Hand-over note: visit to the rural electricity networks' purchasing pool

The pool wants a battery-electric heavy-lift delivery drone to take insulators, fittings and tools to line sites that trucks can't reach. It will go to open tender for 200 aircraft a year. The ceiling is 30,000 euros each with one set of batteries, and depots must be able to replace crash-damaged parts from a small stock of spares.

What they need:
- Payload 62 kg. Loads come in crates of 750 x 750 x 450 mm with a 5 mm cord sling on top.
- The aircraft stays at least 12 m above the drop point, clear of trees and conductors. Nobody may be there to unhook. The load must free itself once it is down, and must stay on while it hangs.
- At least 8 minutes in the air with full load.
- Their chargers and depot supply are planned for 66.6 V nominal and a draw of about 20 kW in loaded hover.
- If a battery fails, the aircraft must still be able to land with its load. If lift is lost altogether, it must not drop freely.
- It travels in a van bay 1.5 m long, 1.5 m wide and 0.9 m high. The crew makes it ready at the roadside by hand, without tools.
- Anything the crew lifts off or on in daily use weighs 16 kg at most. The tail lift takes 100 kg, so the aircraft without load must stay under that.
- It works in steady rain.
- It must notice obstacles 100 m ahead.

Choice of processes and suppliers is ours. The tender scores purchase price first, then the number of different spare parts.

The designer's answer:

**What has to be lifted**

I start from 62 kg of load. I aim at 80 kg for the aircraft, but my running sum of the pieces is nearer 87 kg, so I size for 149 kg at take-off. On four rotors that is 149 × 9.81 / 4 = 365 N each in hover.

Rotor size decides the flight time. A rotor 1,656 mm across sweeps 2.15 m², and its ideal power at 365 N is 3.0 kW. Real blades need about 4.5 kW at the shaft, so four take about 20 kW from the battery. Two packs of 34 Ah at 66.6 V hold 4.5 kWh, and 80% of that lasts 10.9 minutes. With 1.2 m rotors, easier to stow, the power rises by 1.656/1.2 to about 27.6 kW. That leaves 7.9 minutes, and the 8-minute target is lost.

Eight rotors in stacked pairs would survive a dead motor. They would also double the motors, controllers and blades, and the price ceiling rules that out. I take four rotors and a bought rescue parachute, rated for 170 kg, with its bridle on four eye bolts in the frame.

**Rotor and motor**

At 1,730 rpm a rotor needs 25 N m, and at 2,400 rpm I expect 700 N for 47 N m. A frameless outrunner kit, 26 N m rated and 50 N m peak, drives it directly. At 48 rpm/V it gives 0.2 N m per ampere, so hover takes about 125 A in the phases. There is no gearbox to maintain. Two 6005 bearings carry a steel shaft in a turned 6061 base. Full thrust is 1.9 times the take-off weight. Each motor leans 3.5° about its arm, in alternate directions, for yaw authority. Neighbouring shafts stand 1,730 mm apart, so the discs clear by 74 mm, and the lean takes about 16 mm of that where they tip together.

The blades hinge on 12 mm pins between two 7075 clamp halves, so they fold along the arm. A disc spring gives the friction that keeps them there. A blade of about 0.31 kg with its mass 0.36 m out pulls 0.31 × 0.36 × 251² = 7.0 kN at 2,400 rpm, or 31 MPa in a pin in double shear. Laid-up carbon blades would be stiffer. At 800 of each hand a year, injection-moulded PA6 with 30% carbon fibre suits the ceiling better. The root is cored from above and ribbed to keep the walls even.

**Arms that fit the van**

Open, the motors alone stand 2,446 mm apart across the diagonal, so the arms must fold or come off. Arms that come off would mean unplugging 300 A contacts in the rain at every job. I fold them at 640 mm from the centre, by 135° about an upright pin, so each outer arm lies along one side of the aircraft.

At the fold 700 N acts on a lever of 580 mm, which is 406 N m. Between the upper stop faces and the pins in the lower cheek there are about 70 mm, so the pins share some 5.8 kN. The 8 mm lock pin is rated 28 kN in double shear, 14 kN in a single plane. It could carry that alone. An over-centre latch with 1,000 N of pull closes the joint first. A second pair of holes takes the same pin when folded.

The tubes are carbon stock, 60 x 56 mm inboard and 50 x 46 mm outboard, cut and drilled by their maker. Nominal bending is 610 N m / 5,114 mm³ = 119 MPa where the inner tube leaves its root, and 98 MPa where the outer one leaves the hinge's spigot. Moulded one-piece arms might save weight, but they need tooling and turn every crash into a whole new arm. All four arms use the same tubes and hinges. Each outer tube has a key hole for either lean, so it fits any corner. Root, fork and tongue are milled 6061, bonded to the tubes. Four M5 screws hold each root. At 655 N m the lower pair sees about 4.7 kN a screw, so they must be tightened fully.

The speed controllers sit on the outer tubes 833 mm out, under the rotor discs, where the downwash cools their fins. In the centre they would get no such air, and three phase leads would have to cross each fold. As it is, two 25 mm² supply leads, a signal lead and a shock cord cross. Three loose turns in the inner tube give 130 mm of slack, and the fold takes 105.

**Two packs, so that one may fail**

One pack of the needed energy would weigh about 27 kg, too heavy for the crew and a single point of failure. Two packs of about 13.7 kg slide upright into riveted sheet cages beside the frame. Loaded hover draws 300 A, and one pack's cells give 34 Ah × 10 = 340 A continuously. Ramped rails centre the pack before its blind-mating plug enters, and a lock pin holds it. The packs feed two copper bars of 25 x 3 mm. Across a bolt hole, 55 mm² are left, so 300 A from one pack makes 5.4 A/mm².

The frame between them is two identical milled crossbeams with box-section side beams bonded and screwed onto their tenons. Sheet closes it above and below. At 200 aircraft a year, laser-cut and bent 5052 needs no dies.

**A load that lets itself go**

The crate is wider than the landing gear's stance, so a belly rack is out, and the drop height calls for a line anyway. A winch adds mass, a motor and one more thing to jam. I hang a fixed 15 m line from a two-axis gimbal under the frame's centre, free to swing 30° each way, so that a swinging load puts little moment on the aircraft.

An electric hook would need a battery or a cable down the line. My hook is a diamond of two links and two crossed 7075 jaws: pull on the line shuts it. A spring opens it, with 16 N when shut against 2.7 N of jaws and links, so it opens when less than about 1.4 kg hangs on it. The mouth opens to 25 mm for the 5 mm cords. The weakest bought link in the line is rated 160 kg.

**Nose, rain and building it**

A bought 150 m radar looks out of the nose. Camera, flight controller and radios share its tray. The outside units are sealed, foam rings seal the power sockets, and the deck's front lip catches water from the covers' seam. The centre bay drains, and its board is varnished.

Frame and deck come first, then the arms, which are built aside, then belly with gimbal, parachute, landing gear, nose and cages. Propellers, line and packs come last. For service, two hatches open the bay. With the latch open, both pins out and the leads unplugged and drawn out, an outer arm comes away.

**Check against the brief**

- 62 kg: 25 N m in hover against 26 rated. That margin is thin, about 6 kg at take-off, and a longer line will use some of it; to be tested.
- 12 m above the drop: met, 15 m line.
- Self-release: missed. The hook can't tell the ground from a slack line, so a descent that unloads it would also drop the load. The flight controller therefore caps downward acceleration at 2 m/s². The lightest load is an empty crate, about 2.75 kg with its sling. With the jaws and links it then still pulls (27 + 2.7) × 7.8 / 9.8 = 23.6 N against the spring's 16 N; to be tested in gusts. If lift is lost no cap helps, and the fall would open the hook before the parachute fills. The hook must therefore open only after a delay longer than that. How long it must be, and what gives it, have to be worked out.
- 8 minutes: 10.9 calculated at 80% discharge, but only 8.2 down to the 40% charge kept for a lost battery; to be tested.
- 66.6 V and about 20 kW: 300 A calculated; to be tested.
- One battery lost: to be tested. 340 A covers the 300 A of hover at 66.6 V, but below 59 V the remaining pack would have to give more, and it has no lasting reserve for a climb. A longer line raises that voltage, so flights must end while either pack alone could still hold the one for the final weight, at 340 A, right through a landing. As 8 minutes use 59%, I set the flight controller to land a loaded aircraft at 40% charge. Whether one pack holds out from there has to be measured; if it doesn't, the limit goes up and the 8 minutes are lost, unless the packs get larger cells, for which the 16 kg limit leaves 2.3 kg a pack.
- No free fall: missed. The parachute is rated 170 kg against 149 kg; one for 150 kg would be 0.4 kg lighter, but leave only 1 kg for growth. From 15 m, the height of a drop, it may not fill in time. The line must be longer than the height it needs to fill, which has to be found in drop tests at full weight, and a longer line adds weight. Take-off and landing still pass below that height, so people must keep well clear of them. That doesn't meet the need, and I still have to ask the pool whether it can allow this.
- Van bay: met, at most 1.33 m square and about 0.80 m high, with the line coiled between the legs.
- No tools: met, with levers, pins and handles.
- 16 kg: met by estimate, 13.7 kg a pack.
- 100 kg: met by estimate, 80 aimed at and 87 summed; to be weighed.
- Rain: to be tested.
- Obstacles at 100 m: met by the radar's rating; thin wires to be tested.
- Price: not costed; parts, labour and one set of batteries have to be added up against the 30,000 euros before the tender. Four rotors, stock tubes, moulded blades, bent sheet and common arm parts serve it, and the last also keeps the spares list short.
- Crash repairs from a small stock: not shown. Arms, legs and motors unscrew, but the side beams are glued to the crossbeams, so a bent frame is changed whole. The depots' stock list has yet to be drawn up.

The blades worry me most. With glass fibre in them, I estimate that flutter would start near 2,500 rpm once the nylon has taken up moisture, just above the 2,400 rpm limit. That is too close, so the blades are moulded in a carbon-filled nylon that stays stiffer when damp. They cost more, and their own flutter speed still has to be worked out. The first set gets conditioned and run overspeed before anything flies.

The model below still lacks the longer line and the hook's delay. I won't release it until both are settled, the pool has allowed take-off and landing below the parachute's height, the blades' flutter speed is known, the 2 m/s² cap has kept the hook shut in gusts and the 40% charge limit is proven.

design.py (build123d, millimetres) builds the pieces and their assembly, and ends with product, the parts list, where each made piece names the folder of its shop programs. Its other words: bodies: what moves as one, the first standing still; joins: how the copies of a body hold; joints: a tree, each at 0 in the pose drawn; stops: copies that meet at the end of a range; loops: pins that close a linkage; springs: their two ends; cables: drawn only; order: each copy with the way it comes from, and how far; show: about six seconds of the product at work; stands: false if it is held, hung or bolted down; carries: the load of its use; yearly: how many are made in a year; spec: the ratings, loads, sizes and flows of such a product; drives: what moves each axis; tools: tool points with their payload; balances: it walks, flies, swims or balances. Part 1 of 5:

FILE: design.py
"""Heavy-lift delivery quadcopter: 62 kg on a sling with a self-releasing hook, two side packs, four folding arms."""

import functools
import math
from typing import NamedTuple

from build123d import *


class Bore(NamedTuple):
    """A hole from `at` along `way`. kind: through, ream, seat (flat floor), sunk, tap or tap through."""

    at: tuple
    way: tuple
    d: float
    depth: float
    kind: str = "through"


def sin(degrees):
    return math.sin(math.radians(degrees))


def cos(degrees):
    return math.cos(math.radians(degrees))


def tan(degrees):
    return math.tan(math.radians(degrees))


def polar(radius, degrees):
    return radius * cos(degrees), radius * sin(degrees)


def shifted(place, holes):
    """The same holes, seen from outside a placed piece."""
    turn = Location((0, 0, 0), place.orientation)
    return [hole._replace(at=tuple((place * Pos(hole.at)).position), way=tuple((turn * Pos(hole.way)).position)) for hole in holes]


def clearance(holes, wall, gap=0):
    """Through holes in a wall that lies over these tapped holes."""
    return [Bore(tuple(Vector(hole.at) - Vector(hole.way) * (wall + gap)), hole.way, CLEAR[hole.d], wall) for hole in holes]


BOTH = (1, -1)
UP, DOWN, LEFT, RIGHT, AFT, FORE = (0, 0, 1), (0, 0, -1), (1, 0, 0), (-1, 0, 0), (0, 1, 0), (0, -1, 0)
PITCH = {3: 0.5, 4: 0.7, 5: 0.8, 6: 1, 8: 1.25, 10: 1.5}
CLEAR = {3: 3.4, 4: 4.5, 5: 5.5, 6: 6.6, 8: 9, 10: 11}
LEAD = 0.5  # lead-in of bores and spigots
DRAFT = 1.5
BOARD_T, UNIT_FLANGE = 1.6, 3.5
CLINCH_HOLE = 5.4
POST_HOLE = 4.2  # for an M4 clinch nut and an M3 clinch standoff

# Aircraft: nose toward -y, heights from the plane of the arm tubes
HOVER = 1767.5
ARM_ANGLES = (-45, 45, 135, 225)  # front left, rear left, rear right, front right
SPINS = (1, -1, 1, -1)  # 1: anticlockwise from above
ROTOR_ANGLES = (45, 135, 45, 135)
SEAT_R = 288
HINGE_R = 640
ESC_R = 833
MOTOR_R = 1223
MOTOR_LEAN = 3.5  # about the tube, for yaw authority

# Centre frame
FRAME_H = 80
BEAM_W = 30
BEAM_WALL = 2.5
BEAM_X = 219
BEAM_L = 282
FRAME_Z = FRAME_H / 2
TENON_PLAY = 1  # takes up the extrusion's tolerance, and is filled with epoxy
TENON_W = BEAM_W - 2 * BEAM_WALL - TENON_PLAY
TENON_H = FRAME_H - 2 * BEAM_WALL - TENON_PLAY
TENON_LEAD = 2
TENON_L = 58
END_X = BEAM_X + TENON_W / 2
CROSS_BACK = 155
CROSS_FRONT = 195
CROSS_MID = 175
CROSS_KNEE = 116
CROSS_WALL = 3
SEAT_SUM = SEAT_R * math.sqrt(2)  # x + y on an arm seat
CORNER_R = 8.5  # for a 16 mm cutter
END_FLOOR, PILOT_D, CABLE_BORE = 17, 44, 34
CROSS_POCKETS = ((6, 52), (68, 118))
END_POCKET = ((123, 159), (227, 159), (160, 226), (123, 195))
END_WINDOW = ((123, 159), (186, 159), (153, 192), (123, 192))
EDGE_SCREW = (BEAM_X, 150)
RIB_X, ROOT_BOLT = 60, 31
SEATS = [Rot(0, 0, angle) for angle in (45, 135)]
ROOT_TAPS = [Bore((SEAT_R, y * ROOT_BOLT, z * ROOT_BOLT), RIGHT, 5, 14, "tap") for y in BOTH for z in BOTH]
SEAT_BORES = [Bore((SEAT_R, 0, 0), RIGHT, CABLE_BORE, 88), Bore((SEAT_R, 0, 0), RIGHT, PILOT_D, 4, "seat")]
SOCKET_TAPS = [Bore((r, y * 12, -FRAME_Z), UP, 5, 12, "tap") for r in (254, 274) for y in BOTH]
TENON_TAPS = [Bore((x * (BEAM_X - TENON_W / 2), y, z * 27), (x, 0, 0), 6, 15, "tap") for x in BOTH for y in (90, 111, 132) for z in BOTH]
TENON_WINDOWS = [Bore((x * END_X, y, 0), (-x, 0, 0), 24, TENON_W) for x in BOTH for y in (98, 125)]
BRACKET_Z, BRACKET_Y = -15, 163
BRACKET_TAPS = [Bore((x * END_X, BRACKET_Y, BRACKET_Z + z * 12), (-x, 0, 0), 5, 11, "tap") for x in BOTH for z in BOTH]
DECK_TAPS = [Bore((side * x, y, FRAME_Z), DOWN, 4, 10, "tap") for side in BOTH for x, y in ((198.5, 198.5), EDGE_SCREW)]
CHUTE_Y, BRIDLE_Y = 166, 185
CHUTE_TAPS = [Bore((x * RIB_X, CHUTE_Y, FRAME_Z), DOWN, 6, 13, "tap") for x in BOTH]
BRIDLE_TAPS = [Bore((x * RIB_X, BRIDLE_Y, FRAME_Z), DOWN, 8, 14, "tap") for x in BOTH]
BELLY_TAPS = [Bore((side * x, y, -FRAME_Z), UP, 4, 10, "tap") for side in BOTH for x, y in ((RIB_X, CROSS_MID), EDGE_SCREW)]
SLING_TAPS = [Bore((0, CROSS_MID + y * 10, -FRAME_Z), UP, 6, 16, "tap") for y in BOTH]
NOSE_TAPS = [Bore((x * RIB_X, CROSS_FRONT, z * 12), FORE, 5, 19, "tap") for x in BOTH for z in BOTH]
HARNESS_X, HARNESS_Z = 30, -10
HARNESS_HOLES = [Bore((x * HARNESS_X, CROSS_FRONT, HARNESS_Z), FORE, 22, CROSS_FRONT - CROSS_BACK) for x in BOTH]
CROSSBEAM_HOLES = [
    *(h for seat in SEATS for h in shifted(seat, SEAT_BORES + ROOT_TAPS + SOCKET_TAPS)), *TENON_TAPS, *TENON_WINDOWS, *BRACKET_TAPS,
    *DECK_TAPS, *CHUTE_TAPS, *BRIDLE_TAPS, *BELLY_TAPS, *SLING_TAPS, *NOSE_TAPS, *HARNESS_HOLES,
]
ENDS = [Rot(0, 0, 180), Location()]  # front and rear, or right and left
SIDE_BEAM_HOLES = [Bore((-BEAM_W / 2, y * h.at[1], h.at[2]), LEFT, CLEAR[h.d], BEAM_WALL) for h in TENON_TAPS if h.at[0] > 0 for y in BOTH]
SHEET, DECK_Y = 1.5, 227
DECK_Z, BELLY_Z = FRAME_Z + SHEET, -FRAME_Z - SHEET
GUTTER_Y, GUTTER_W, GUTTER_H = -242, 270, 12

# Centre bay: power sockets, bus bars, hub board and cable ways
COVER_NUTS = [(x * 139, y * 125) for x in BOTH for y in BOTH]
POWER_X = 174
POWER_BODY = (42, 84)
POWER_SCREWS = [(x * 22, y * 53) for x in BOTH for y in BOTH]
POWER_TOP = 45
POWER_FLANGE = (56, 118)
SEAL_SIZE = (54, 96)
SEAL_T = 1.5
SEAL_GAP = 1  # the foam is squeezed by a third
DRAINS = [(x * 150, 110) for x in BOTH]
HATCH_X, HATCH_Y = 106, -22
HATCH_WAY, HATCH_LAP = (108, 156), 14
HATCH_SCREWS = [
    *((x * 36, y * (HATCH_WAY[1] + HATCH_LAP) / 2) for x in BOTH for y in BOTH), *((x * (HATCH_WAY[0] + HATCH_LAP) / 2, 0) for x in BOTH)
]
HUB_SIZE, HUB_POST = (100, 146), 12  # it stands on the left hatch
HUB_HOLES = [(x * 44, y * 67) for x in BOTH for y in BOTH]
PAYLOAD_AT, PAYLOAD_D = (52, 88), 22
GROMMETS = {  # hole, bore, wall
    "Small grommet": (10, 6, SHEET), "Lead grommet": (18, 12, 3), "Harness grommet": (22, 18, CROSS_WALL),
    "Blind grommet": (22, 0, CROSS_WALL), "Lamp grommet": (7, 4, 5),
}
LAMP_WAYS = [(x * 110, -125) for x in BOTH]
ALTIMETER_WAY = (-70, -128)
CHUTE_WAY = (95, -100)
HUB_PLUGS = {
    "front left": (27, 67), "rear left": (9, 67), "rear right": (-9, 67), "front right": (-27, 67), "left supply": (43, 20),
    "right supply": (43, -20), "payload": (-45, 52), "left lamp": (-45, 38), "right lamp": (-45, 26), "left pack": (-45, 12),
    "right pack": (-45, -3), "altimeter": (-45, -18), "parachute": (-45, -33), "nose power": (-20, -66), "nose signals": (16, -67),
}
BUS_YS = (0, 30)  # plus, minus
BUS_L, BUS_W, BUS_T = 376, 25, 3
BUS_Z = 5
TAP_XS = (118, 70, -118, -70)  # where each arm plugs into the bus
MOUTH_X = 14
MOUTH_Y = (36, 45)
MOUTH_Z = (6, 19)
MOUTH_KEY = 3
BARB = 0.5
BARB_Y = (37, 41)
BARB_Z = (9, 15)

# Sling beam and gimbal
SLING_W = 40
SLING_H = 30
SLING_WALL = 2
CLEVIS_BOLT_Y = 29
SLING_Z = BELLY_Z - SLING_H
SENSOR_BOLTS = [(x * 10, -68) for x in BOTH]
BEAM_SLEEVE = (CLEAR[6], 12, SLING_H - SLING_WALL)
SWING = 30
GIMBAL_PIN = 8
GIMBAL_PIN_L = 40
GIMBAL_ROOF = 18
GIMBAL_W = GIMBAL_PIN_L - 0.2
CLEVIS_T, CLEVIS_L, CLEVIS_EAR = 8, 76, 13
ROLL_Z = SLING_Z - CLEVIS_T - GIMBAL_ROOF
LINK_T = 17.6
LINK_DROP = 36
EYE_T = 10
EYE_DROP = 36
EYE_HOLE = 16
EYE_FLARE = 2.5
PITCH_Z = ROLL_Z - LINK_DROP
RING_D = 92
RING_HOLE = 46
RING_T = 3
RING_Y = -100
RING_Z = -124
RING_LEAN = 12

# Arm root and tubes
INNER_D = 60
OUTER_D = 50
TUBE_WALL = 2
BOND = 0.1
ROOT_FLANGE = 78
ROOT_T = 8
ROOT_L = 64
SLEEVE_D = 66
ROOT_RIB = 16
ROOT_FLOOR = 4
ANTENNA_R = 338
WHIP_R = 424
ROOT_PIN_R = 342
INNER_FROM = SEAT_R + ROOT_FLOOR
INNER_TO = HINGE_R - 26
OUTER_FROM = HINGE_R + 40
OUTER_TO = 1251
ROOT_HOLES = [
    *clearance(ROOT_TAPS, ROOT_T), Bore((SEAT_R + ROOT_L, 0, 0), RIGHT, CABLE_BORE, ROOT_L + 3),
    Bore((SEAT_R + ROOT_L, 0, 0), RIGHT, INNER_D + 2 * BOND, ROOT_L - ROOT_FLOOR, "seat"),
    Bore((ANTENNA_R, 0, ROOT_FLANGE / 2), DOWN, 6, 11, "tap through"),
    Bore((ROOT_PIN_R, 0, ROOT_FLANGE / 2 * -1), UP, 5, 11, "tap through"),
]

# Fold hinge, from HINGE_R
FOLD = 135
PIVOT = (3, -44)
KNUCKLE = 17
STOP_X = -14
PIN_GRIP = 90
CHEEK_T = 9.8
CHEEK_X = 23
CHEEK_Y = -64
FLANGE_X = -24
FORK_FROM = -90
LATCH_Y = 40
PAD_W = 42
CHEEK_Z = PIN_GRIP / 2 - 0.2
FORK_BEVEL = 9
FORK_ROUND = 6
FORK_BORE = 50
MOUTH_FLARE = 1.5
TONGUE_Z = 33.9
TONGUE_X = 22
COLLAR_X = 37
COLLAR_RIB, COLLAR_RIB_R, COLLAR_RIB_X = 5, 43, 29
SPIGOT_FILLET = OUTER_FROM - HINGE_R - COLLAR_X
COLLAR_D = 65
COLLAR_CHAMFER = 6.5
SPIGOT_L = 56
SPIGOT_MOUTH = (40, 34)  # a thinner wall at the free end eases the load into the bond
HINGE_PIN = 10
LOCK_PIN = 8
LOCK_AT = (3, 29)
HINGE_BORE = 34
LINER_WALL, LINER_L = 2.5, 12
BUSH_D = 12
BUSH_L = 15
PARK_R = 18  # in a second pair of holes the lock pin holds the arm folded
PARK_OPEN, PARK_FOLDED = [(PIVOT[0] + PARK_R * sin(angle), PIVOT[1] + PARK_R * cos(angle)) for angle in (0, FOLD)]
KNUCKLE_GAP = 38
KNUCKLE_Y = -33.5
TONGUE_POCKET = ((18, 20), (-10, 20), (-10, -18), (18, -18))
TONGUE_FLOOR = 21
SPIGOT_D, SPIGOT_PIN_X = OUTER_D - 2 * TUBE_WALL - 2 * BOND, 56
LATCH_X = -36
LATCH_L = 90
LATCH_W = 52
LATCH_T = 1.5
LATCH_SCREWS = (-16, -42)
LATCH_SET = 2
LATCH_OPEN = 130
BAIL_REACH = 33
BAIL_T = 2.1
BAIL_H = 4.9
BAIL_PIVOT = (-8, 8.5)
LEVER_PIVOT_Z = 10
LEVER_R = 8
LATCH_PIN = 4
LATCH_REST_X = -29
CATCH_W, CATCH_H, CATCH_T, CATCH_LIP = 40, 14.5, 2.5, 3.5
CATCH_SCREWS = [(49, y * 10) for y in BOTH]
CATCH_TAPS = [Bore((LATCH_X + x, LATCH_Y, z), FORE, 4, 9, "tap") for x, z in CATCH_SCREWS]
LATCH_TAPS = [Bore((LATCH_X + x, LATCH_Y, 0), FORE, 4, 12, "tap through") for x in LATCH_SCREWS]
FORK_HOLES = [
    Bore((FORK_FROM, 0, 0), LEFT, FORK_BORE, STOP_X - FORK_FROM),
    Bore((FORK_FROM, 0, 0), LEFT, INNER_D + 2 * BOND, INNER_TO - HINGE_R - FORK_FROM, "seat"),
    Bore((*PIVOT, CHEEK_Z), DOWN, HINGE_PIN, 2 * CHEEK_Z, "ream"),
    *(Bore((*at, CHEEK_Z), DOWN, LOCK_PIN, 2 * CHEEK_Z, "ream") for at in (LOCK_AT, PARK_FOLDED)), *LATCH_TAPS,
]
SPIGOT_END = OUTER_FROM - HINGE_R + SPIGOT_L
TONGUE_HOLES = [
    Bore((SPIGOT_END, 0, 0), RIGHT, HINGE_BORE, SPIGOT_END - STOP_X), Bore((*PIVOT, TONGUE_Z), DOWN, BUSH_D, 2 * TONGUE_Z, "ream"),
    Bore((*LOCK_AT, TONGUE_Z), DOWN, LOCK_PIN + 0.1, 2 * TONGUE_Z), Bore((*PARK_OPEN, TONGUE_Z), DOWN, LOCK_PIN + 0.5, 2 * TONGUE_Z),
    Bore((SPIGOT_END, 0, 0), RIGHT, *SPIGOT_MOUTH, "seat"), Bore((SPIGOT_PIN_X, 0, SPIGOT_D / 2), DOWN, 3, 7, "tap through"),
]

# Speed controller: x along the tube, y up, z from the tube's axis toward the fins
ESC_L = 192
ESC_H = 88
ESC_R_CORNER = 8
ESC_WALL = 2.5
CASE_BEVEL = 4
CLAMP_FLANGE = 5
SADDLE_H = 78
CASE_Z = 33
CASE_TOP = 90
CASE_FLOOR = 78
CASE_WALL = 2.5
GASKET_T = 1.5
ESC_SPACER = (4.3, 8, 30)  # four spacers stop the squeeze at a fifth
SADDLE_Z = CASE_Z - 0.8 * GASKET_T
BANK_X = -3
BANK_Z = 28
BANK_SIZE = (56, 82, 22)  # thermal paste beds both its ends on the case's walls
BANK_RIBS = 14
TERMINAL_H = 6
FIN_SLOT, FIN_DEPTH, FIN_XS = 5, 9, [*(-77 + 8 * k for k in range(11) if k != 5), 60, 68]
ESC_BOLTS, ESC_LUG = [(x * 85, y * 32) for x in BOTH for y in BOTH], 7
WAY_X, WAY_D, WAY_BORE = 42, 29, 25  # cable ways into the tube
ESC_BOARD_T = 2
ESC_PAD_T = 1
ESC_SEAT = (3.2, 7, 0.8)  # a washer under each board screw stops the pad's squeeze at a fifth
ESC_BOARD_HOLES = [(-85, 0), *((x, side * y) for x, y in ((-37, 34), (16, 11.5), (50, 34)) for side in BOTH)]
ESC_FACE = CASE_FLOOR - ESC_SEAT[2] - ESC_BOARD_T
SUPPLY_PADS = [(-WAY_X, y * 10) for y in BOTH]
PHASE_PADS = [(16, y * 23) for y in (0, 1, -1)]
CAN_PLUG, NAV_PLUG = (-70, 0), (84, 17)
NAV_Z, NAV_SIZE = 76, (7, 62, 14)
NAV_TAPS = [Bore((ESC_L / 2, y * 27, NAV_Z), RIGHT, 3, 6, "tap") for y in BOTH]
CASE_HOLES = [
    *(Bore((x, y, CASE_Z), UP, 4, 11, "tap") for x, y in ESC_BOLTS),
    *(Bore((x, y, CASE_FLOOR), UP, 3, 6, "tap") for x, y in ESC_BOARD_HOLES),
    Bore((ESC_L / 2, NAV_PLUG[1], NAV_Z - 3), RIGHT, 4, CASE_WALL), *NAV_TAPS,
]

# Motor and mount, from the tube's axis under the shaft
MOUNT_FROM = -58
MOUNT_TO = OUTER_TO - MOTOR_R
MOUNT_D = 61
MOUNT_TOP = 60
MOUNT_PAD = 9
MOUNT_SIDE = 35
POST_X = 20
POST_Y = 42
POST_W = 16
WING_Y = (29, 35, 49)
WINDOW_Z = 34
EAR_XS = (-36, 13)
EAR_Z = -38
EAR_R = 8
EAR_Y = 11
MOUNT_SLIT = 5
LEAD_X = -41.5
LEAD_WAY = 22
LEAD_SLEEVE_BORE, LEAD_SLEEVE_Z = 19, 21
KEY_XS = (-26, -14)
FIN_SCREW_XS = (0, 13)
BASE_TAPS = [Bore((x * POST_X, y * POST_Y, MOUNT_TOP), UP, 6, 12, "tap through") for x in BOTH for y in BOTH]
MOUNT_HOLES = [
    *(Bore((h.at[0], h.at[1], MOUNT_TOP), DOWN, CLEAR[6], MOUNT_PAD) for h in BASE_TAPS), Bore((LEAD_X, 0, WINDOW_Z), DOWN, LEAD_WAY, 14),
    *(Bore((x, EAR_Y, EAR_Z), FORE, CLEAR[5], 2 * EAR_Y) for x in EAR_XS),
    *(Bore((x, MOUNT_SIDE, 0), FORE, 4, 12, "tap through") for x in KEY_XS + FIN_SCREW_XS),
]
FIN_KNEE = 33
FIN_TIP = (75, 106)
FIN_H = 24
FIN_END = 5
FIN_T = 5
FIN_HOLES = [Bore((x, MOUNT_SIDE, 0), AFT, CLEAR[4], FIN_T) for x in FIN_SCREW_XS]
CAN_D = 170
CAN_FROM = 76
CAN_TO = 117
YOKE_T = 2.5
STATOR_D = 155
STATOR_BORE = 112
STACK_FROM = 82
STACK_TO = 112
SLOTS = 36
POLES = 42
MAGNET_T = 4
BEARING_BORE, BEARING_D, BEARING_W = 25, 47, 12  # 6005
BEARING_RINGS = (32, 32.6)  # outside of the inner ring, inside of the outer one with its seals
BEARING_ZS = (62, 104)
WAVE_WASHER = (39.2, 46.6, 0.6, 2.2)  # inside, outside, sheet and working height; it preloads both bearings

# Inside the motor, as (radius, z) corners
BASE_FLOOR = 72
BASE_TOP = 119
HUB_R = 28
DRUM_R = 53
KEY_W = 20
KEY_Z = 100
VENT_R, VENT_D = -LEAD_X, 17
RING_SEAT_R = 20.5  # the outer rings bear outside this radius
BEARING_TOP = BEARING_ZS[1] + BEARING_W
BEARING_GAP = BEARING_ZS[1] - BEARING_ZS[0] - BEARING_W
SPACER = (2 * RING_SEAT_R, BEARING_D - 0.2, BEARING_GAP - WAVE_WASHER[3])
BASE_OUTSIDE = [
    (55, MOUNT_TOP), (55, 68), (58.5, 76), (58.5, STACK_FROM), (STATOR_BORE / 2 - 0.03, STACK_FROM), (STATOR_BORE / 2 - 0.03, BASE_TOP - 1),
    (STATOR_BORE / 2 - 1, BASE_TOP),
]
BASE_INSIDE = [
    (BEARING_D / 2 + LEAD, MOUNT_TOP), (BEARING_D / 2, MOUNT_TOP + LEAD), (BEARING_D / 2, BEARING_TOP), (RING_SEAT_R, BEARING_TOP),
    (RING_SEAT_R, BASE_TOP),
]
CAP_TAPS = [Bore((*polar(27, angle), MOUNT_TOP), UP, 3, 7, "tap") for angle in (0, 120, 240)]
BASE_HOLES = [
    *BASE_TAPS, *CAP_TAPS, Bore((LEAD_X, 0, BASE_FLOOR), DOWN, LEAD_WAY, BASE_FLOOR - MOUNT_TOP),
    *(Bore((*polar(VENT_R, angle), BASE_FLOOR), DOWN, VENT_D, BASE_FLOOR - MOUNT_TOP) for angle in (0, 32, 90, 148, 212, 270, 328)),
]
CAP_Z, CAP_T, CAP_R = 54, 3, 30
CAP_TOP = BEARING_ZS[0] - 0.2  # leaves the lower outer ring to the wave washer
CAP_OUTSIDE = [
    (BEARING_D / 2 - LEAD, CAP_TOP), (BEARING_D / 2 - 0.05, CAP_TOP - LEAD), (BEARING_D / 2 - 0.05, MOUNT_TOP), (CAP_R, MOUNT_TOP),
    (CAP_R, MOUNT_TOP - CAP_T), (24, MOUNT_TOP - CAP_T), (21, CAP_Z),
]
CAP_INSIDE = [(20, CAP_TOP), (20, CAP_Z + 2.5)]

# Bell and shaft
BELL_UNDER = 126
BELL_TOP = 138
BELL_HUB = 36
SEAT_D = 25
FLANGE_D, FLANGE_ZS = 54, (121, 129)  # four screws clamp rotor and bell to it
PILOT_TOP = 143
YOKE_R = CAN_D / 2 - YOKE_T
BELL_OUTSIDE = [(BELL_HUB, BELL_TOP), (BELL_HUB, 129.5), (75, 129.5), (CAN_D / 2, 119.5), (CAN_D / 2, CAN_TO)]
BELL_SPIGOT = [(YOKE_R - LEAD, CAN_TO - 4), (YOKE_R - 0.02, CAN_TO - 4 + LEAD), (YOKE_R - 0.02, CAN_TO), (CAN_D / 2, CAN_TO)]
BELL_INSIDE = [
    (79.5, CAN_TO - 4), (79.5, 120), (73.5, BELL_UNDER), (FLANGE_D / 2 + 1, BELL_UNDER), (FLANGE_D / 2 + 1, FLANGE_ZS[1]),
    (SEAT_D / 2 + LEAD, FLANGE_ZS[1]), (SEAT_D / 2, FLANGE_ZS[1] + LEAD), (SEAT_D / 2, BELL_TOP),
]
BELL_VENTS, VENT_ARC = 12, (78, 6, 15)  # radius, width, degrees
BELL_WINDOWS = 6
WINDOW_ARC = (58, 22, 22)  # in the crown; two of them clear the blade nuts
VENT_FLOOR = 120
CLAMP_TAPS = [Bore((x * 15, y * 15, FLANGE_ZS[1]), DOWN, 6, FLANGE_ZS[1] - FLANGE_ZS[0], "tap through") for x in BOTH for y in BOTH]
BELL_HOLES = clearance(CLAMP_TAPS, BELL_TOP - FLANGE_ZS[1])
SHAFT_END, CLIP_T, CLIP_GROOVE = 58, 1.2, 23.9
SHOULDER_D = 30
INNER_SPACER = (BEARING_BORE + 0.2, SHOULDER_D, BEARING_GAP)  # it carries the force that presses the shaft in, past the balls
JOURNAL_D = BEARING_BORE + 0.01  # k5
SHRINK_D = SEAT_D + 0.04  # centres the bell
SHAFT_BELOW = [  # the corner at the bearing is ground to R0.5
    (JOURNAL_D / 2 - LEAD, SHAFT_END), (JOURNAL_D / 2, SHAFT_END + LEAD), (JOURNAL_D / 2, BEARING_TOP), (SHOULDER_D / 2, BEARING_TOP),
    (SHOULDER_D / 2, FLANGE_ZS[0] - 3), (SHOULDER_D / 2 + 3, FLANGE_ZS[0]), (FLANGE_D / 2, FLANGE_ZS[0]),
]
SHAFT_ABOVE = [
    (SEAT_D / 2 - LEAD, PILOT_TOP), (SEAT_D / 2 - 0.03, PILOT_TOP - LEAD), (SEAT_D / 2 - 0.03, BELL_TOP), (SHRINK_D / 2, BELL_TOP - 1),
    (SHRINK_D / 2, FLANGE_ZS[1]), (FLANGE_D / 2, FLANGE_ZS[1]),
]
SHAFT_BORE = 16

# Rotor
BLADE_R = 58
BLADE_PIN = 12
ROOT_EYE = 24
BLADE_ROOT_T = 16.8
NECK_W, NECK_T = 34, 16.2
BLADE_BUSH = 18
BLADE_BUSH_L = 16
PLATE_T = 7
PLATE_END = 17
BLOCK = (66, 48)
BLOCK_R = 3
THRUST_T = 1
BLADE_PLAY = 0.2
DISC_SPRING = (12.2, 25, 0.7, 1.1)  # inside, outside, sheet, and its height, pressed down from 1.6
CLAMP_BEVEL = 2
BLADE_Z = BELL_TOP + PLATE_T + THRUST_T + BLADE_ROOT_T / 2
WASHER_TOP = BLADE_Z + BLADE_ROOT_T / 2 + THRUST_T
BLOCK_TOP = WASHER_TOP + BLADE_PLAY
CLAMP_TOP = BLOCK_TOP + PLATE_T
BLADE_FOLD = 108  # the neck meets the clamp's block
PIN_HEAD = 22
PIN_HEAD_T = 3
PIN_FLATS = 19
PIN_SHOULDER_Z = BELL_TOP  # the nut seats on the shoulder, and cannot pinch the blade
PIN_LEAD = 0.3
PIN_RELIEF = (7.8, 2)  # diameter and width, at the thread's end
PIN_END = 125
PIN_OUTSIDE = [
    (4.1, PIN_END), (5, PIN_END + 0.9), (5, PIN_SHOULDER_Z), (BLADE_PIN / 2 - PIN_LEAD, PIN_SHOULDER_Z),
    (BLADE_PIN / 2 - 0.02, PIN_SHOULDER_Z + PIN_LEAD), (BLADE_PIN / 2 - 0.02, CLAMP_TOP), (PIN_HEAD / 2, CLAMP_TOP),
    (PIN_HEAD / 2, CLAMP_TOP + PIN_HEAD_T),
]
BALANCE_TAPS = [Bore((0, y * BLOCK[1] / 2, BLADE_Z), (0, -y, 0), 5, 12, "tap through") for y in BOTH]
LOWER_CLAMP_HOLES = [
    *clearance(CLAMP_TAPS, BLOCK_TOP - BELL_TOP, BELL_TOP - FLANGE_ZS[1]),
    *(Bore((x * BLADE_R, 0, BELL_TOP + PLATE_T), DOWN, BLADE_PIN, PLATE_T, "ream") for x in BOTH),
    *(Bore((x, 0, BLOCK_TOP), DOWN, d, BLOCK_TOP - BELL_TOP) for x, d in ((-22, 13), (0, 24), (22, 13))),
    Bore((0, 0, BELL_TOP), UP, SEAT_D, PILOT_TOP - BELL_TOP + 1, "seat"),
]
UPPER_CLAMP_HOLES = [
    *clearance(CLAMP_TAPS, PLATE_T, BLOCK_TOP - FLANGE_ZS[1]),
    *(Bore((x * BLADE_R, 0, CLAMP_TOP), DOWN, BLADE_PIN, PLATE_T, "ream") for x in BOTH),
]
SPRING_SEAT_D, SPRING_SEAT_Z = DISC_SPRING[1] + 1, WASHER_TOP + DISC_SPRING[3]
# Span from the pivot, chord, leading edge, pitch, thickness, height, 0 for an oval to 1 for an aerofoil, and the aerofoil's thickest place
# as a share of the chord. Toward the tip that place moves forward, and the mass with it, so that the blade does not flutter
BLADE_ROWS = [
    *((x, NECK_W, NECK_W / 2, 0, NECK_T, 0, 0, 0.3) for x in (13, 24, 36)), (55, 42, 19, 8, 15, 0, 0.3, 0.3),
    (85, 63, 24, 15, 11, 0, 0.7, 0.3), (125, 87, 30, 18, 7, 1, 1, 0.3), (165, 97, 33, 18, 7, 3, 1, 0.3), (230, 95, 33, 17, 7, 6, 1, 0.25),
    (330, 86, 31, 14, 7, 12, 1, 0.2), (450, 75, 28, 12, 7, 18, 1, 0.16), (570, 63, 24, 10, 7, 23, 1, 0.15),
    (680, 53, 19, 8.5, 6, 28, 1, 0.15), (745, 45, 14, 7.5, 4.5, 30, 1, 0.15), (770, 32, 4, 6.5, 2.5, 31, 1, 0.15),
]
BLADE_CAMBER = 0.02  # of the chord
EDGE_LAND = 0.8

# A blade's root is cored from above
ROOT_GROOVE = (14, 18.5)  # radii
ROOT_POCKET_TO = 128
ROOT_POCKET = [(8, 13), (36, 13, 40), (ROOT_POCKET_TO, 23, 4), (ROOT_POCKET_TO, -14, 4), (85, -24, 20), (36, -13, 40), (8, -13)]
ROOT_RIB_W, ROOT_RIB_Y, ROOT_SKIN = 3.5, 4.5, 5
ROOT_CROSS_RIBS, ROOT_CROSS_W = range(31, 100, 8), 3  # they stiffen the neck against twist

# Landing gear
LEG_D = 25
LEG_WALL = 2
TIE_WALL = 1.5
LEG_BEND = 55
LEG_TOP = 208  # x and y of a leg's axis in the plane of the arms
SPLAY = 0.22  # how far a leg spreads in x and in y for each mm of drop
LEG_FROM = -58
FOOT_Z = -584
HUMP_Z = -422
FOOT_IN = 168
HUMP_Y = 117
FOOT_Y = 239
CROSS_Z = -421
LEG_LEAN = math.degrees(math.atan(SPLAY * math.sqrt(2)))  # in an arm's upright plane
TEE_LEAN = math.degrees(math.asin(SPLAY / math.sqrt(1 + 2 * SPLAY**2)))
LEG_FIT, FITTING_W = LEG_D + 0.2, 34
SOCKET_FROM = 246
SOCKET_T = 10
SOCKET_L = 56
SOCKET_BOLT = 30
TEE_H = 46
TEE_L = 86
TEE_COLLAR = 28
TEE_GAP = 22
TEE_BOLT = 44
FOOT_D = 37
FOOT_L = 40
FOOT_SOLE = 21
FOOT_EAR = 32
FOOT_HOLE = Bore((-7, FOOT_EAR - 10, 0), LEFT, CLEAR[4], 14)


def on_leg(z):
    """The rear left leg's axis at this height."""
    return Vector(LEG_TOP - SPLAY * z, LEG_TOP - SPLAY * z, z)


LEG_HALF = [on_leg(LEG_FROM), on_leg(FOOT_Z), Vector(on_leg(FOOT_Z).X, FOOT_IN, FOOT_Z), Vector(on_leg(HUMP_Z).X, HUMP_Y, HUMP_Z)]
LEG_PATH = [*LEG_HALF, *(Vector(p.X, -p.Y, p.Z) for p in LEG_HALF[::-1])]
LEG_WAY = (LEG_HALF[1] - LEG_HALF[0]).normalized()
SOCKET_AXIS = Pos(on_leg(LEG_FROM).X * math.sqrt(2), 0, LEG_FROM) * Rot(0, -LEG_LEAN, 0)  # in an arm's frame, z up the leg
SOCKET_HOLES = [
    *clearance(SOCKET_TAPS, SOCKET_T),
    *shifted(
        SOCKET_AXIS,
        [Bore((0, 0, -SOCKET_L), UP, LEG_FIT, SOCKET_L, "seat"), Bore((0, FITTING_W / 2, -SOCKET_BOLT), FORE, CLEAR[5], FITTING_W)],
    ),
]
TEE_AXIS = Rot(0, TEE_LEAN, 0)  # in a T-clamp: x along the cross tube, z of this frame up the leg
TEE_HOLES = [
    *shifted(TEE_AXIS, [Bore((0, 0, TEE_H / 2 + 4), DOWN, LEG_FIT, TEE_H)]), Bore((TEE_L, 0, 0), RIGHT, LEG_FIT, TEE_L - TEE_GAP, "seat"),
    *(Bore((x, FITTING_W / 2, 0), FORE, CLEAR[5], FITTING_W) for x in (0, TEE_BOLT)),
]
CROSS_L = 2 * (on_leg(CROSS_Z).X - TEE_GAP)
TEE_SIDE = Vector(0, 1, SPLAY).normalized()  # square to the rear leg and its cross tube

# Lamps: z out of the lens
LAMP_Z = -202
LAMP_Y = -330
LAMP_W = 58
LAMP_H = 112
LAMP_T = 12
LAMP_ROOM = 7
LAMP_FIN = 12
LENS_T = 3
LAMP_SCREWS = [(x * 23, y * 50) for x in BOTH for y in BOTH]
LAMP_BOARD = (46, 85)
LAMP_BOARD_HOLES = [(0, 28), (0, -28)]
LED_X = 10
LED_PITCH = 14
LED_ROWS = 6
REFLECTOR_T = 3.4
REFLECTOR_NECK = 1.2
REFLECTOR_CELL = (5.4, 13.4)
LED_YS = [((LED_ROWS - 1) / 2 - n) * LED_PITCH for n in range(LED_ROWS)]
LAMP_FIN_XS = (-24.5, -16.5, 16.5, 24.5)
LAMP_LAND = 12
LAMP_WIRE = (-5.5, 47)
LAMP_PLUG = (8, 46.6)
LAMP_HOLES = [
    *(Bore((x, y, 0), DOWN, 3, 7, "tap") for x, y in LAMP_SCREWS),
    *(Bore((x, y, -LAMP_ROOM), DOWN, 3, LAMP_T - LAMP_ROOM, "tap through") for x, y in LAMP_BOARD_HOLES),
    *(Bore((0, y * 8, -LAMP_ROOM), DOWN, CLEAR[4], LAMP_T - LAMP_ROOM, "sunk") for y in BOTH),
    Bore((*LAMP_WIRE, -LAMP_ROOM), DOWN, GROMMETS["Lamp grommet"][0], LAMP_T - LAMP_ROOM),
]
LAMP_STAND = -LAMP_Y - LAMP_T - on_leg(LAMP_Z).Y  # from the lamp's back to the leg
LAMP_SEAT = Pos(LAMP_STAND * cos(TEE_LEAN), 0, 0) * Rot(0, TEE_LEAN, 0)  # on the bracket, x out of its end
BRACKET_L = 32
BRACKET_D = 33
BRACKET_EAR = 25
BRACKET_SLIT = 4
LAMP_BRACKET_HOLES = [
    *shifted(LAMP_SEAT, [Bore((0, 0, z * 8), RIGHT, 4, 10, "tap") for z in BOTH]),
    Bore((0, 0, BRACKET_L / 2), DOWN, LEG_D, BRACKET_L, "ream"), Bore((-BRACKET_EAR, 7, 0), FORE, CLEAR[4], 14),
]

# Battery cages and packs, from the middle of the left one
CAGE_X = 303
CAGE_W = 132
CAGE_L = 284
CAGE_FLOOR = -249
CAGE_TOP = 84
CAGE_END_TOP = 36
CAGE_LIP = 16
BEND_R = 2
CAGE_SLOT_YS = (-99, -33, 33, 99)
CAGE_SLOT_W = 30
CAGE_SLOT_Z = (-228, 60)
CAGE_CHAMFER = 14
RIVET_D, RIVET_HOLE = 4, 4.1
SIDE_RIVETS = [*((y * (CAGE_L / 2 - 10), z) for y in BOTH for z in (-215, -100, 20)), *((y, CAGE_FLOOR + 10) for y in (-66, 0, 66))]
BRACKET_T = 3
BRACKET_BEND = 4
BRACKET_H = 104
BRACKET_TO = 332
BRACKET_LIP = 173
BRACKET_RIVETS = [(x, z * 42) for x in (262, 316) for z in BOTH]
BRACKET_WINDOWS = [(298, z * 19) for z in BOTH]
PACK_W, PACK_L, PACK_H = 120, 276, 290
PACK_WALL = 2.5
PACK_PLATE = 3
PACK_FLANGE = 4
MAT_T = 1.5
PACK_TAPER = 4  # draft for the mould
PACK_Z = CAGE_FLOOR + SHEET + MAT_T + PACK_WALL
PACK_TOP = PACK_Z + PACK_H
PACK_RIM = 0.6
RAIL_W, RAIL_Y, RAIL_ZS, RAIL_RAMP, RAIL_PLAY = 6, 66, (-230, 34), 20, 0.3
PORTS = [(x * (PACK_W / 2 - 6), y * (PACK_L / 2 - 6)) for x in BOTH for y in BOTH]

# Inside a pack
CELLS = 18
CELL_W, CELL_T, CELL_H = 100, 12.3, 260  # with the tape between the cells
CARRIER = (90, 236, 3)
TAB_X, TAB_T, TAB_FOLD, LINK_SIZE = 26, 0.6, 4, (30, 21, 1.5)
TAB_H = CARRIER[2] + TAB_T
CELL_Z = PACK_Z + 6
CELL_YS = [(k - (CELLS - 1) / 2) * CELL_T for k in range(CELLS)]
CELL_LINKS = [(TAB_X * (-1) ** k, (k - CELLS / 2) * CELL_T) for k in range(CELLS + 1)]  # the first and the last take the leads
LINK_TOP = CELL_Z + CELL_H + TAB_H + LINK_SIZE[2]
TAB_COVER_T = 1.5
TOP_PAD = 20
SWELL_PAD = 10  # the stack can grow by 8% before it meets the case's corners
END_PAD = 15
SIDE_PAD = 8
SIDE_PAD_H = 90
LID_Z = PACK_TOP + PACK_PLATE
LID_TOP = 103
LID_WALL = 2.5
LID_NOTCH = 12
LID_BAND = 20
HANDLE_L, HANDLE_GAP, HANDLE_H = 150, 22, 30
HANDLE_PLATE = (92, 28, 3)
TROUGH = (40, 57, 24)  # reach, half length and depth: 46 mm for the hand under the handle
BUTTON_AT, BUTTON_D, BUTTON_L = (-22, -108), 16, 14
VALVE_AT, VALVE_D = (-22, 108), 16
PLUG_W = 72
PLUG_H = 26
PLUG_PIN_Y = 20
PLUG_PIN, PLUG_SHROUD, PLUG_REACH = 8, 16, 25
PLUG_BACK, PLUG_LEAD = -56, 4
PLUG_SCREWS = [(-86, y * 24) for y in BOTH]
LOCK_Z = 62
PLUG_X = POWER_X - CAGE_X
BMS_SIZE = (76, 200, 22)
BMS_SCREWS = [(x * 30, y * 93) for x in BOTH for y in BOTH]
BMS_END_Y = BMS_SCREWS[0][1] - 5
BMS_POST_Y, BMS_LEAD_Z = 76, 34
SHELF_Z, SHELF_W = 12, 18  # plug and management unit each have a shelf with two terminals
TERMINAL_XS = [side * SHELF_W / 2 - BMS_SIZE[0] / 2 for side in (-1, 1)]
PACK_LINK = (34, 24, 3)

# Covers: each face as a point and its outward direction
COVER_WALL = 2.5
NOSE_RIM = -176
FACE_LEAN = 9
FLOOR_LEAN = 5
FACE = Pos(0, -333, -4) * Rot(FACE_LEAN, 0, 0)
FLOOR = Pos(0, -305, -79) * Rot(-FLOOR_LEAN, 0, 0)
FACE_OUT = (0, -cos(FACE_LEAN), -sin(FACE_LEAN))
FLOOR_OUT = (0, -sin(FLOOR_LEAN), -cos(FLOOR_LEAN))
NOSE_FACES = [
    ((0, -333, -4), FACE_OUT), ((0, -305, -79), FLOOR_OUT), ((0, -338, 56), (0, -0.32, 0.95)), ((0, -326, -52), (0, -0.78, -0.62)),
    ((134, -334, 0), (1, -1, -0.1)), ((166, -302, 0), (1, -0.03, 0)), ((166, -302, 34), (0.6, -0.3, 0.74)),
    ((166, -302, -42), (0.84, -0.08, -0.54)),
]
HOOD_FACES = [((0, -326, -4), FACE_OUT), ((0, -305, -78), FLOOR_OUT), ((0, -342, 88), (0, -0.15, 1)), ((59, -340, 0), (1, -0.03, 0))]
GROOVE_X, GROOVE_DEPTH, HOOD_RIM = 68, 12, 8
SIDE_NOTCH = [(-290, -37, 6), (-290, 29, 6), (-150, 88), (-150, -66)]
TOP_NOTCH = (131, -229)
VENTS = [
    Location(Plane((x * (166 - COVER_WALL), -302, 0), x_dir=(x * 0.03, 1, 0), z_dir=(1, -x * 0.03, 0))) * Pos(0, 0, -SHEET * (x > 0))
    for x in BOTH
]
RADAR_SIZE = (104, 26, 128)
RADAR_SCREWS = [(x * 40, z) for x in BOTH for z in (-40, 44)]
CHIN_SCREWS = [(x * 46, 44) for x in BOTH]
CHIN_WAY = (0, 34)
SKIN_SCREWS = [(x * 116, 84) for x in BOTH]
TRAY_T = 3
TRAY_W = 256
TRAY_EAR = (48, 84)
TRAY_TOP = 22
TRAY_POST = 8
NOSE_RIB_T = 10
NOSE_RIB_BACK = 12
NOSE_RIB_TOE = -280
NOSE_RIB_YS = (38, 88)
NOSE_RIB_WAY = (62, 25)
UNIT_Z = COVER_WALL + TRAY_POST
# X, y, width, length, height
BOXES = {"Flight controller": (0, 72, 84, 52, 34), "Radio": (90, 48, 44, 56, 20), "Network module": (-90, 48, 44, 56, 20)}
TOP_Z = 157
TOP_W = 128
TOP_FROM = -226
TOP_TO = 206
TOP_FACES = [
    ((0, 0, TOP_Z), UP), ((0, TOP_FROM, DECK_Z), (0, -1, 0.04)), ((0, TOP_TO, DECK_Z), (0, 1, 0.04)), ((0, -222, 143), (0, -0.27, 1)),
    ((0, 202, 143), (0, 0.27, 1)), ((TOP_W, 0, DECK_Z), (1, 0, 0.08)), ((119, 0, 140), (0.7, 0, 0.7)),
]
CHUTE_SIZE = (156, 320, 108)
CHUTE_CAP = (126, 250)
CHUTE_FLANGE = 4

# Line and hook; the line is 15 m long in service
LINE_D, LINE_R, SEIZING = 6, 8.2, (8, 3)
OVAL, QUICK_LINK = (5, 11, 24), (6, 14, 36)  # wire, radius, straight length
SHACKLE_R, SHACKLE_TOP, SHACKLE_PIN = 8.2, 40.6, 6
SHACKLE_Y = SHACKLE_R + QUICK_LINK[0] / 2 + 0.2
HOOK_Z = -927
LINK_X, LINK_Z = 25, -975
PEG_Z = -963
KNEE_X, KNEE_Z = 46, -1009
JAW_Z = -1085
HEAD_R = 11
JAW_RING = 33
JAW_W = 22
JAW_DROP = 40
JAW_BOSS = 13
JAW_FILLET = 6.5
JAW_LAP = 4  # each tip passes the middle by this, and butts on the other jaw's shoulder
JAW_LAND_Z = -20
HOOK_T, HOOK_HALF = 9.6, 4.7  # head and jaws are halved where they lap
HOOK_LINK_T = 5
HOOK_BAR = 20
HOOK_OPEN = 50  # the links swing out so far: the jaw pin rises 43 mm, and the mouth is 25 mm wide
HOOK_SLACK = 35  # the aircraft sinks so far onto the landed load
HOOK_LINK_L = math.hypot(KNEE_X - LINK_X, LINK_Z - KNEE_Z)
HOOK_LEAN = math.degrees(math.atan2(KNEE_X - LINK_X, LINK_Z - KNEE_Z))
HOOK_LEVER = math.hypot(KNEE_X, KNEE_Z - JAW_Z)
OPEN_KNEE = LINK_X + HOOK_LINK_L * sin(HOOK_LEAN + HOOK_OPEN), LINK_Z - HOOK_LINK_L * cos(HOOK_LEAN + HOOK_OPEN)
HOOK_RISE = OPEN_KNEE[1] - math.sqrt(HOOK_LEVER**2 - OPEN_KNEE[0] ** 2) - JAW_Z
HOOK_PIN, HOOK_PIN_L, PEG_L = 6, 10, 12
JAW_PIN_D, JAW_PIN_Y = 10, HOOK_T / 2 + 0.1
JAW_RELIEF = (6.2, 1.5)
JAW_PIN_NECK = (-16.5, -6.5)  # for the spring's hook
JAW_PIN_OUTSIDE = [
    (3.3, 16), (4, 15.3), (4, JAW_PIN_Y), (JAW_PIN_D / 2 - 0.03, JAW_PIN_Y), (JAW_PIN_D / 2 - 0.03, -JAW_PIN_Y), (8, -JAW_PIN_Y), (8, -18)
]
SPRING_Y, SPRING_D, SPRING_WIRE, SPRING_COILS, SPRING_FREE = 11.5, 9, 0.9, 43, 53  # 16 N shut, 5 N open; jaws and links weigh 2.7 N
SPRING_ZS = (JAW_Z + HOOK_PIN / 2, PEG_Z - HOOK_PIN / 2)
CARTON, CARTON_AT, STRAP = (750, 750, 452), (-14, -10, -1471), (12, 3)
CARTON_TURN = -20
CARTON_LEAN = -8
VIEW_SQUARE = 35
CARTON_PLACE = Pos(CARTON_AT) * Location((0, 0, 0), (*polar(1, VIEW_SQUARE), 0), CARTON_LEAN) * Rot(0, 0, CARTON_TURN)
SLING_D, SLING_BIGHT = 5, (7, 15)
SHOULDERS = {6: (5, 9.5, 10, 4.5), 8: (6, 11, 13, 5.5), 10: (8, 13, 16, 7)}  # ISO 7379: thread, its length, head across and high


def outline(corners, plane=Plane.XY):
    """A sketch through corners (u, v) or (u, v, radius)."""
    with BuildSketch(plane) as sketch:
        Polygon(*[corner[:2] for corner in corners], align=None)
        for u, v, *radius in corners:
            if radius:
                fillet(sketch.vertices().sort_by_distance((u, v, 0))[0], radius[0])
    return sketch.sketch


def mirrored(half):
    """Corners at u > 0, followed by their mirror image."""
    return [*half, *((-u, *rest) for u, *rest in half[::-1])]


def turned(profile):
    """The section of a turned piece from its corners (radius, z)."""
    return outline(profile, Plane.XZ)


def across(z=0):
    """The plane across the x axis, at x = z."""
    return Plane.YZ.offset(z)


def block(x0, x1, y0, y1, z0, z1, mode=Mode.ADD):
    with Locations(((x0 + x1) / 2, (y0 + y1) / 2, (z0 + z1) / 2)):
        Box(abs(x1 - x0), abs(y1 - y0), abs(z1 - z0), mode=mode)


def rod(at, way, d, length, mode=Mode.ADD):
    add(Solid.make_cylinder(d / 2, length, Plane(at, z_dir=way)), mode=mode)


def drill(holes):
    """Cuts the holes; reamed holes and seats get a lead-in, blind tapped ones end in the drill's point."""
    cutters = []
    for at, way, d, depth, kind in holes:
        r = d / 2
        if kind == "tap":
            core, floor = r - PITCH[d] / 2, depth + 3 * PITCH[d]
            profile = [(r, -0.1), (r, depth), (core, depth), (core, floor), (0, floor + core * tan(20))]
        elif kind == "sunk":
            head = 1.12 * (d - 0.5) + 0.1
            profile = [(head + 0.1, -0.1), (r, head - r), (r, depth + 0.1), (0, depth + 0.1)]
        else:
            end = depth if kind == "seat" else depth + 0.1
            mouth = [(r + LEAD + 0.1, -0.1), (r, LEAD)] if kind in ("ream", "seat") else [(r, -0.1)]
            profile = [*mouth, (r, end), (0, end)]
        section = Face(Wire.make_polygon([(u, 0, v) for u, v in [(0, -0.1), *profile]]))
        cutters.append(Plane(at, z_dir=way) * Solid.revolve(section, 360, Axis.Z))
    add(cutters, mode=Mode.SUBTRACT)


def pierce(points, d, z=0, depth=20):
    """Round holes along z through a sheet."""
    with Locations(*[(x, y, z) for x, y in points]):
        Cylinder(d / 2, 2 * depth, mode=Mode.SUBTRACT)


def bent(path, thickness, radius, plane):
    """The section of a strip that follows a path; its thickness lies to the path's left."""
    points = [Vector(*point) for point in path]
    ways = [(b - a).normalized() for a, b in zip(points, points[1:])]
    lefts = [Vector(-way.Y, way.X) for way in ways]
    near, far = [(*path[0],)], [tuple(points[0] + lefts[0] * thickness)[:2]]
    for k, point in enumerate(points[1:-1]):
        turns_left = ways[k].cross(ways[k + 1]).Z > 0
        mitre = (lefts[k] + lefts[k + 1]) / (1 + lefts[k].dot(lefts[k + 1]))
        near.append((point.X, point.Y, radius + thickness * turns_left))
        far.append((*tuple(point + mitre * thickness)[:2], radius + thickness * (not turns_left)))
    return outline([*near, (*path[-1],), tuple(points[-1] + lefts[-1] * thickness)[:2], *far[::-1]], plane)


def faceted(faces, radius, wall=0):
    """A symmetric body between flat faces, all edges rounded; with a wall, the room inside it."""
    core = Solid.make_box(1000, 1000, 1000, Plane((-500, -500, -500)))
    for (x, y, z), (u, v, w) in faces:
        for side in BOTH if u else (1,):
            core = core.split(Plane((side * x, y, z), z_dir=(side * u, v, w)).offset(-radius), Keep.BOTTOM)
    return core.offset_3d([], radius - wall, kind=Kind.ARC)


def tapered(corners_at):
    """A drafted body through (z, corners) sections."""
    return Solid.make_loft([outline(corners, Plane.XY.offset(z)).face().outer_wire() for z, corners in corners_at], ruled=True)


def rounded_box(length, width, radius):
    return [(x * length / 2, y * width / 2, radius) for x, y in ((1, 1), (-1, 1), (-1, -1), (1, -1))]

def roof(half_width):
    """The top of a gimbal tongue: two flats that meet the ceiling at the ends of the swing."""
    flat = lambda u: (u, (GIMBAL_ROOF - u * sin(SWING)) / cos(SWING))
    return [flat(half_width), flat(10), (6, GIMBAL_ROOF - 1.5)]


def wire_loop(wire, radius, straight):
    """A closed oval of round wire in the xz plane, hanging from the middle of its top at the origin."""
    with BuildPart() as loop:
        for end, top in ((-radius, 1), (-radius - straight, -1)):
            with BuildSketch(Plane.XY.offset(end)):
                with Locations((-top * radius, 0)):
                    Circle(wire / 2)
            revolve(axis=Axis((0, 0, end), AFT), revolution_arc=180)
        for side in BOTH:
            rod((side * radius, 0, -radius), DOWN, wire, straight)
    return loop.part


# Standard parts


def hex_socket(flats, top, depth):
    with BuildSketch(Plane.XY.offset(top)) as socket:
        RegularPolygon(flats / 2, 6, major_radius=False)
    extrude(socket.sketch, amount=-depth, mode=Mode.SUBTRACT)


def make_screw(standard, d, length):
    """ISO 4762 cap, ISO 7380 button or ISO 10642 countersunk screw."""
    r, tip = d / 2, 0.1 * d
    if standard == "ISO4762":
        head = {3: 5.5, 4: 7, 5: 8.5, 6: 10}[d] / 2
        top, profile = d, [(r, 0), (head, 0), (head, 0.9 * d), (head - tip, d)]
    elif standard == "ISO7380":
        head = {3: 5.7, 4: 7.6, 5: 9.5, 6: 10.5}[d] / 2
        top, profile = 0.55 * d, [(r, 0), (head, 0), (head, 0.1 * d), (0.8 * head, 0.36 * d), (0.42 * head + 0.2, 0.55 * d)]
    else:
        top, profile = 0, [(r, -0.62 * d), (1.12 * d, 0)]
    with BuildPart() as screw:
        revolve(turned([(0, -length), (r - tip, -length), (r, tip - length), *profile, (0, top)]), Axis.Z)
        hex_socket(0.8 * d if standard == "ISO4762" else 0.6 * d, top, 0.4 * d)
    return screw.part


def make_nut(d):
    """ISO 10511 lock nut."""
    flats, full, ring = {4: (7, 3.2, 5), 5: (8, 4.7, 6.2), 6: (10, 5.2, 7), 8: (13, 6.8, 9.2), 10: (16, 8.4, 11.4)}[d]
    with BuildPart() as nut:
        with BuildSketch():
            RegularPolygon(flats / 2, 6, major_radius=False)
        extrude(amount=full)
        rod((0, 0, 0), UP, 0.92 * flats, ring)
        pierce([(0, 0)], d)
    return nut.part


def make_ring(bore, outside, width):
    """A washer, bush or bearing ring standing on z = 0."""
    with BuildPart() as ring:
        revolve(turned([(bore / 2, 0), (outside / 2, 0), (outside / 2, width), (bore / 2, width)]), Axis.Z)
    return ring.part


def make_rivet(grip):
    with BuildPart() as rivet:
        head = [(3.5, 0), (3, 1.2), (1.7, 2.1), (0, 2.4)]
        revolve(turned([*((r, -grip - z) for r, z in head[::-1]), (RIVET_D / 2, -grip), (RIVET_D / 2, 0), *head]), Axis.Z)
    return rivet.part


def make_shoulder_screw(d, length):
    """ISO 7379; the origin is under the head."""
    thread, reach, head, high = SHOULDERS[d]
    with BuildPart() as screw:
        revolve(
            turned(
                [
                    (0, -length - reach), (thread / 2 - 0.5, -length - reach), (thread / 2, 0.5 - length - reach), (thread / 2, -length),
                    (d / 2 - 0.02, -length), (d / 2 - 0.02, 0), (head / 2, 0), (head / 2, high - 0.5), (head / 2 - 0.5, high), (0, high),
                ]
            ),
            Axis.Z,
        )
        hex_socket(d / 2, high, high / 2)
    return screw.part


def make_clinch_nut():
    with BuildPart() as nut:
        revolve(turned([(2, -0.9), (2.7, -0.9), (2.7, 0), (3.95, 0), (3.95, 2), (2, 2)]), Axis.Z)
    return nut.part


def make_grommet(hole, bore, wall):
    """Its flange lies on z = 0, and its lip snaps behind the wall."""
    r = hole / 2
    with BuildPart() as grommet:
        revolve(
            turned(
                [
                    (bore / 2, 2), (r + 2.5, 2, 1), (r + 2.5, 0), (r, 0), (r, -wall), (r + 0.7, -wall), (r - 0.5, -wall - 2.5),
                    (bore / 2, -wall - 2.5),
                ]
            ),
            Axis.Z,
        )
    return grommet.part


def make_hinge_bush():
    with BuildPart() as bush:
        revolve(
            turned(
                [(HINGE_PIN / 2 + 0.02, 1), (9, 1), (9, 0), (BUSH_D / 2, 0), (BUSH_D / 2, 1 - BUSH_L), (HINGE_PIN / 2 + 0.02, 1 - BUSH_L)]
            ),
            Axis.Z,
        )
    return bush.part


def make_lock_pin():
    # Ball lock pin with a low button head; its balls are drawn in
    with BuildPart() as pin:
        end = -PIN_GRIP - 8
        revolve(
            turned(
                [
                    (0, end), (3, end), (LOCK_PIN / 2 - 0.03, end + 1), (LOCK_PIN / 2 - 0.03, 0), (6, 0), (6, 3), (9, 4), (9, 7), (4, 7),
                    (4, 10), (0, 10),
                ]
            ),
            Axis.Z,
        )
    return pin.part


def make_circlip():
    """DIN 471 25 x 1.2."""
    lug = -CLIP_GROOVE / 2 - 1.5
    with BuildPart() as ring:
        with BuildSketch():
            with Locations((0, 0.6)):
                Circle(CLIP_GROOVE / 2 + 2.4)
            with Locations((-3.8, lug), (3.8, lug)):
                Rectangle(4, 5)
                Circle(1, mode=Mode.SUBTRACT)
            Circle(CLIP_GROOVE / 2, mode=Mode.SUBTRACT)
            Rectangle(3.6, 20, align=(Align.CENTER, Align.MAX), mode=Mode.SUBTRACT)
        extrude(amount=CLIP_T)
    return ring.part


def make_wave_washer():
    inside, outside, sheet, height = WAVE_WASHER
    wave = (height - sheet) / 2
    rim = lambda d: Edge.make_spline([(*polar(d / 2, 10 * k), wave + wave * cos(30 * k)) for k in range(36)], periodic=True)
    with BuildPart() as washer:
        extrude(Face.make_surface_from_curves(rim(inside), rim(outside)), amount=sheet, dir=UP)
    return washer.part


def make_disc_spring():
    """DIN 2093 C 25, as it sits."""
    inside, outside, sheet, height = DISC_SPRING
    with BuildPart() as disc:
        revolve(turned([(outside / 2, 0), (outside / 2, sheet), (inside / 2, height), (inside / 2, height - sheet)]), Axis.Z)
    return disc.part
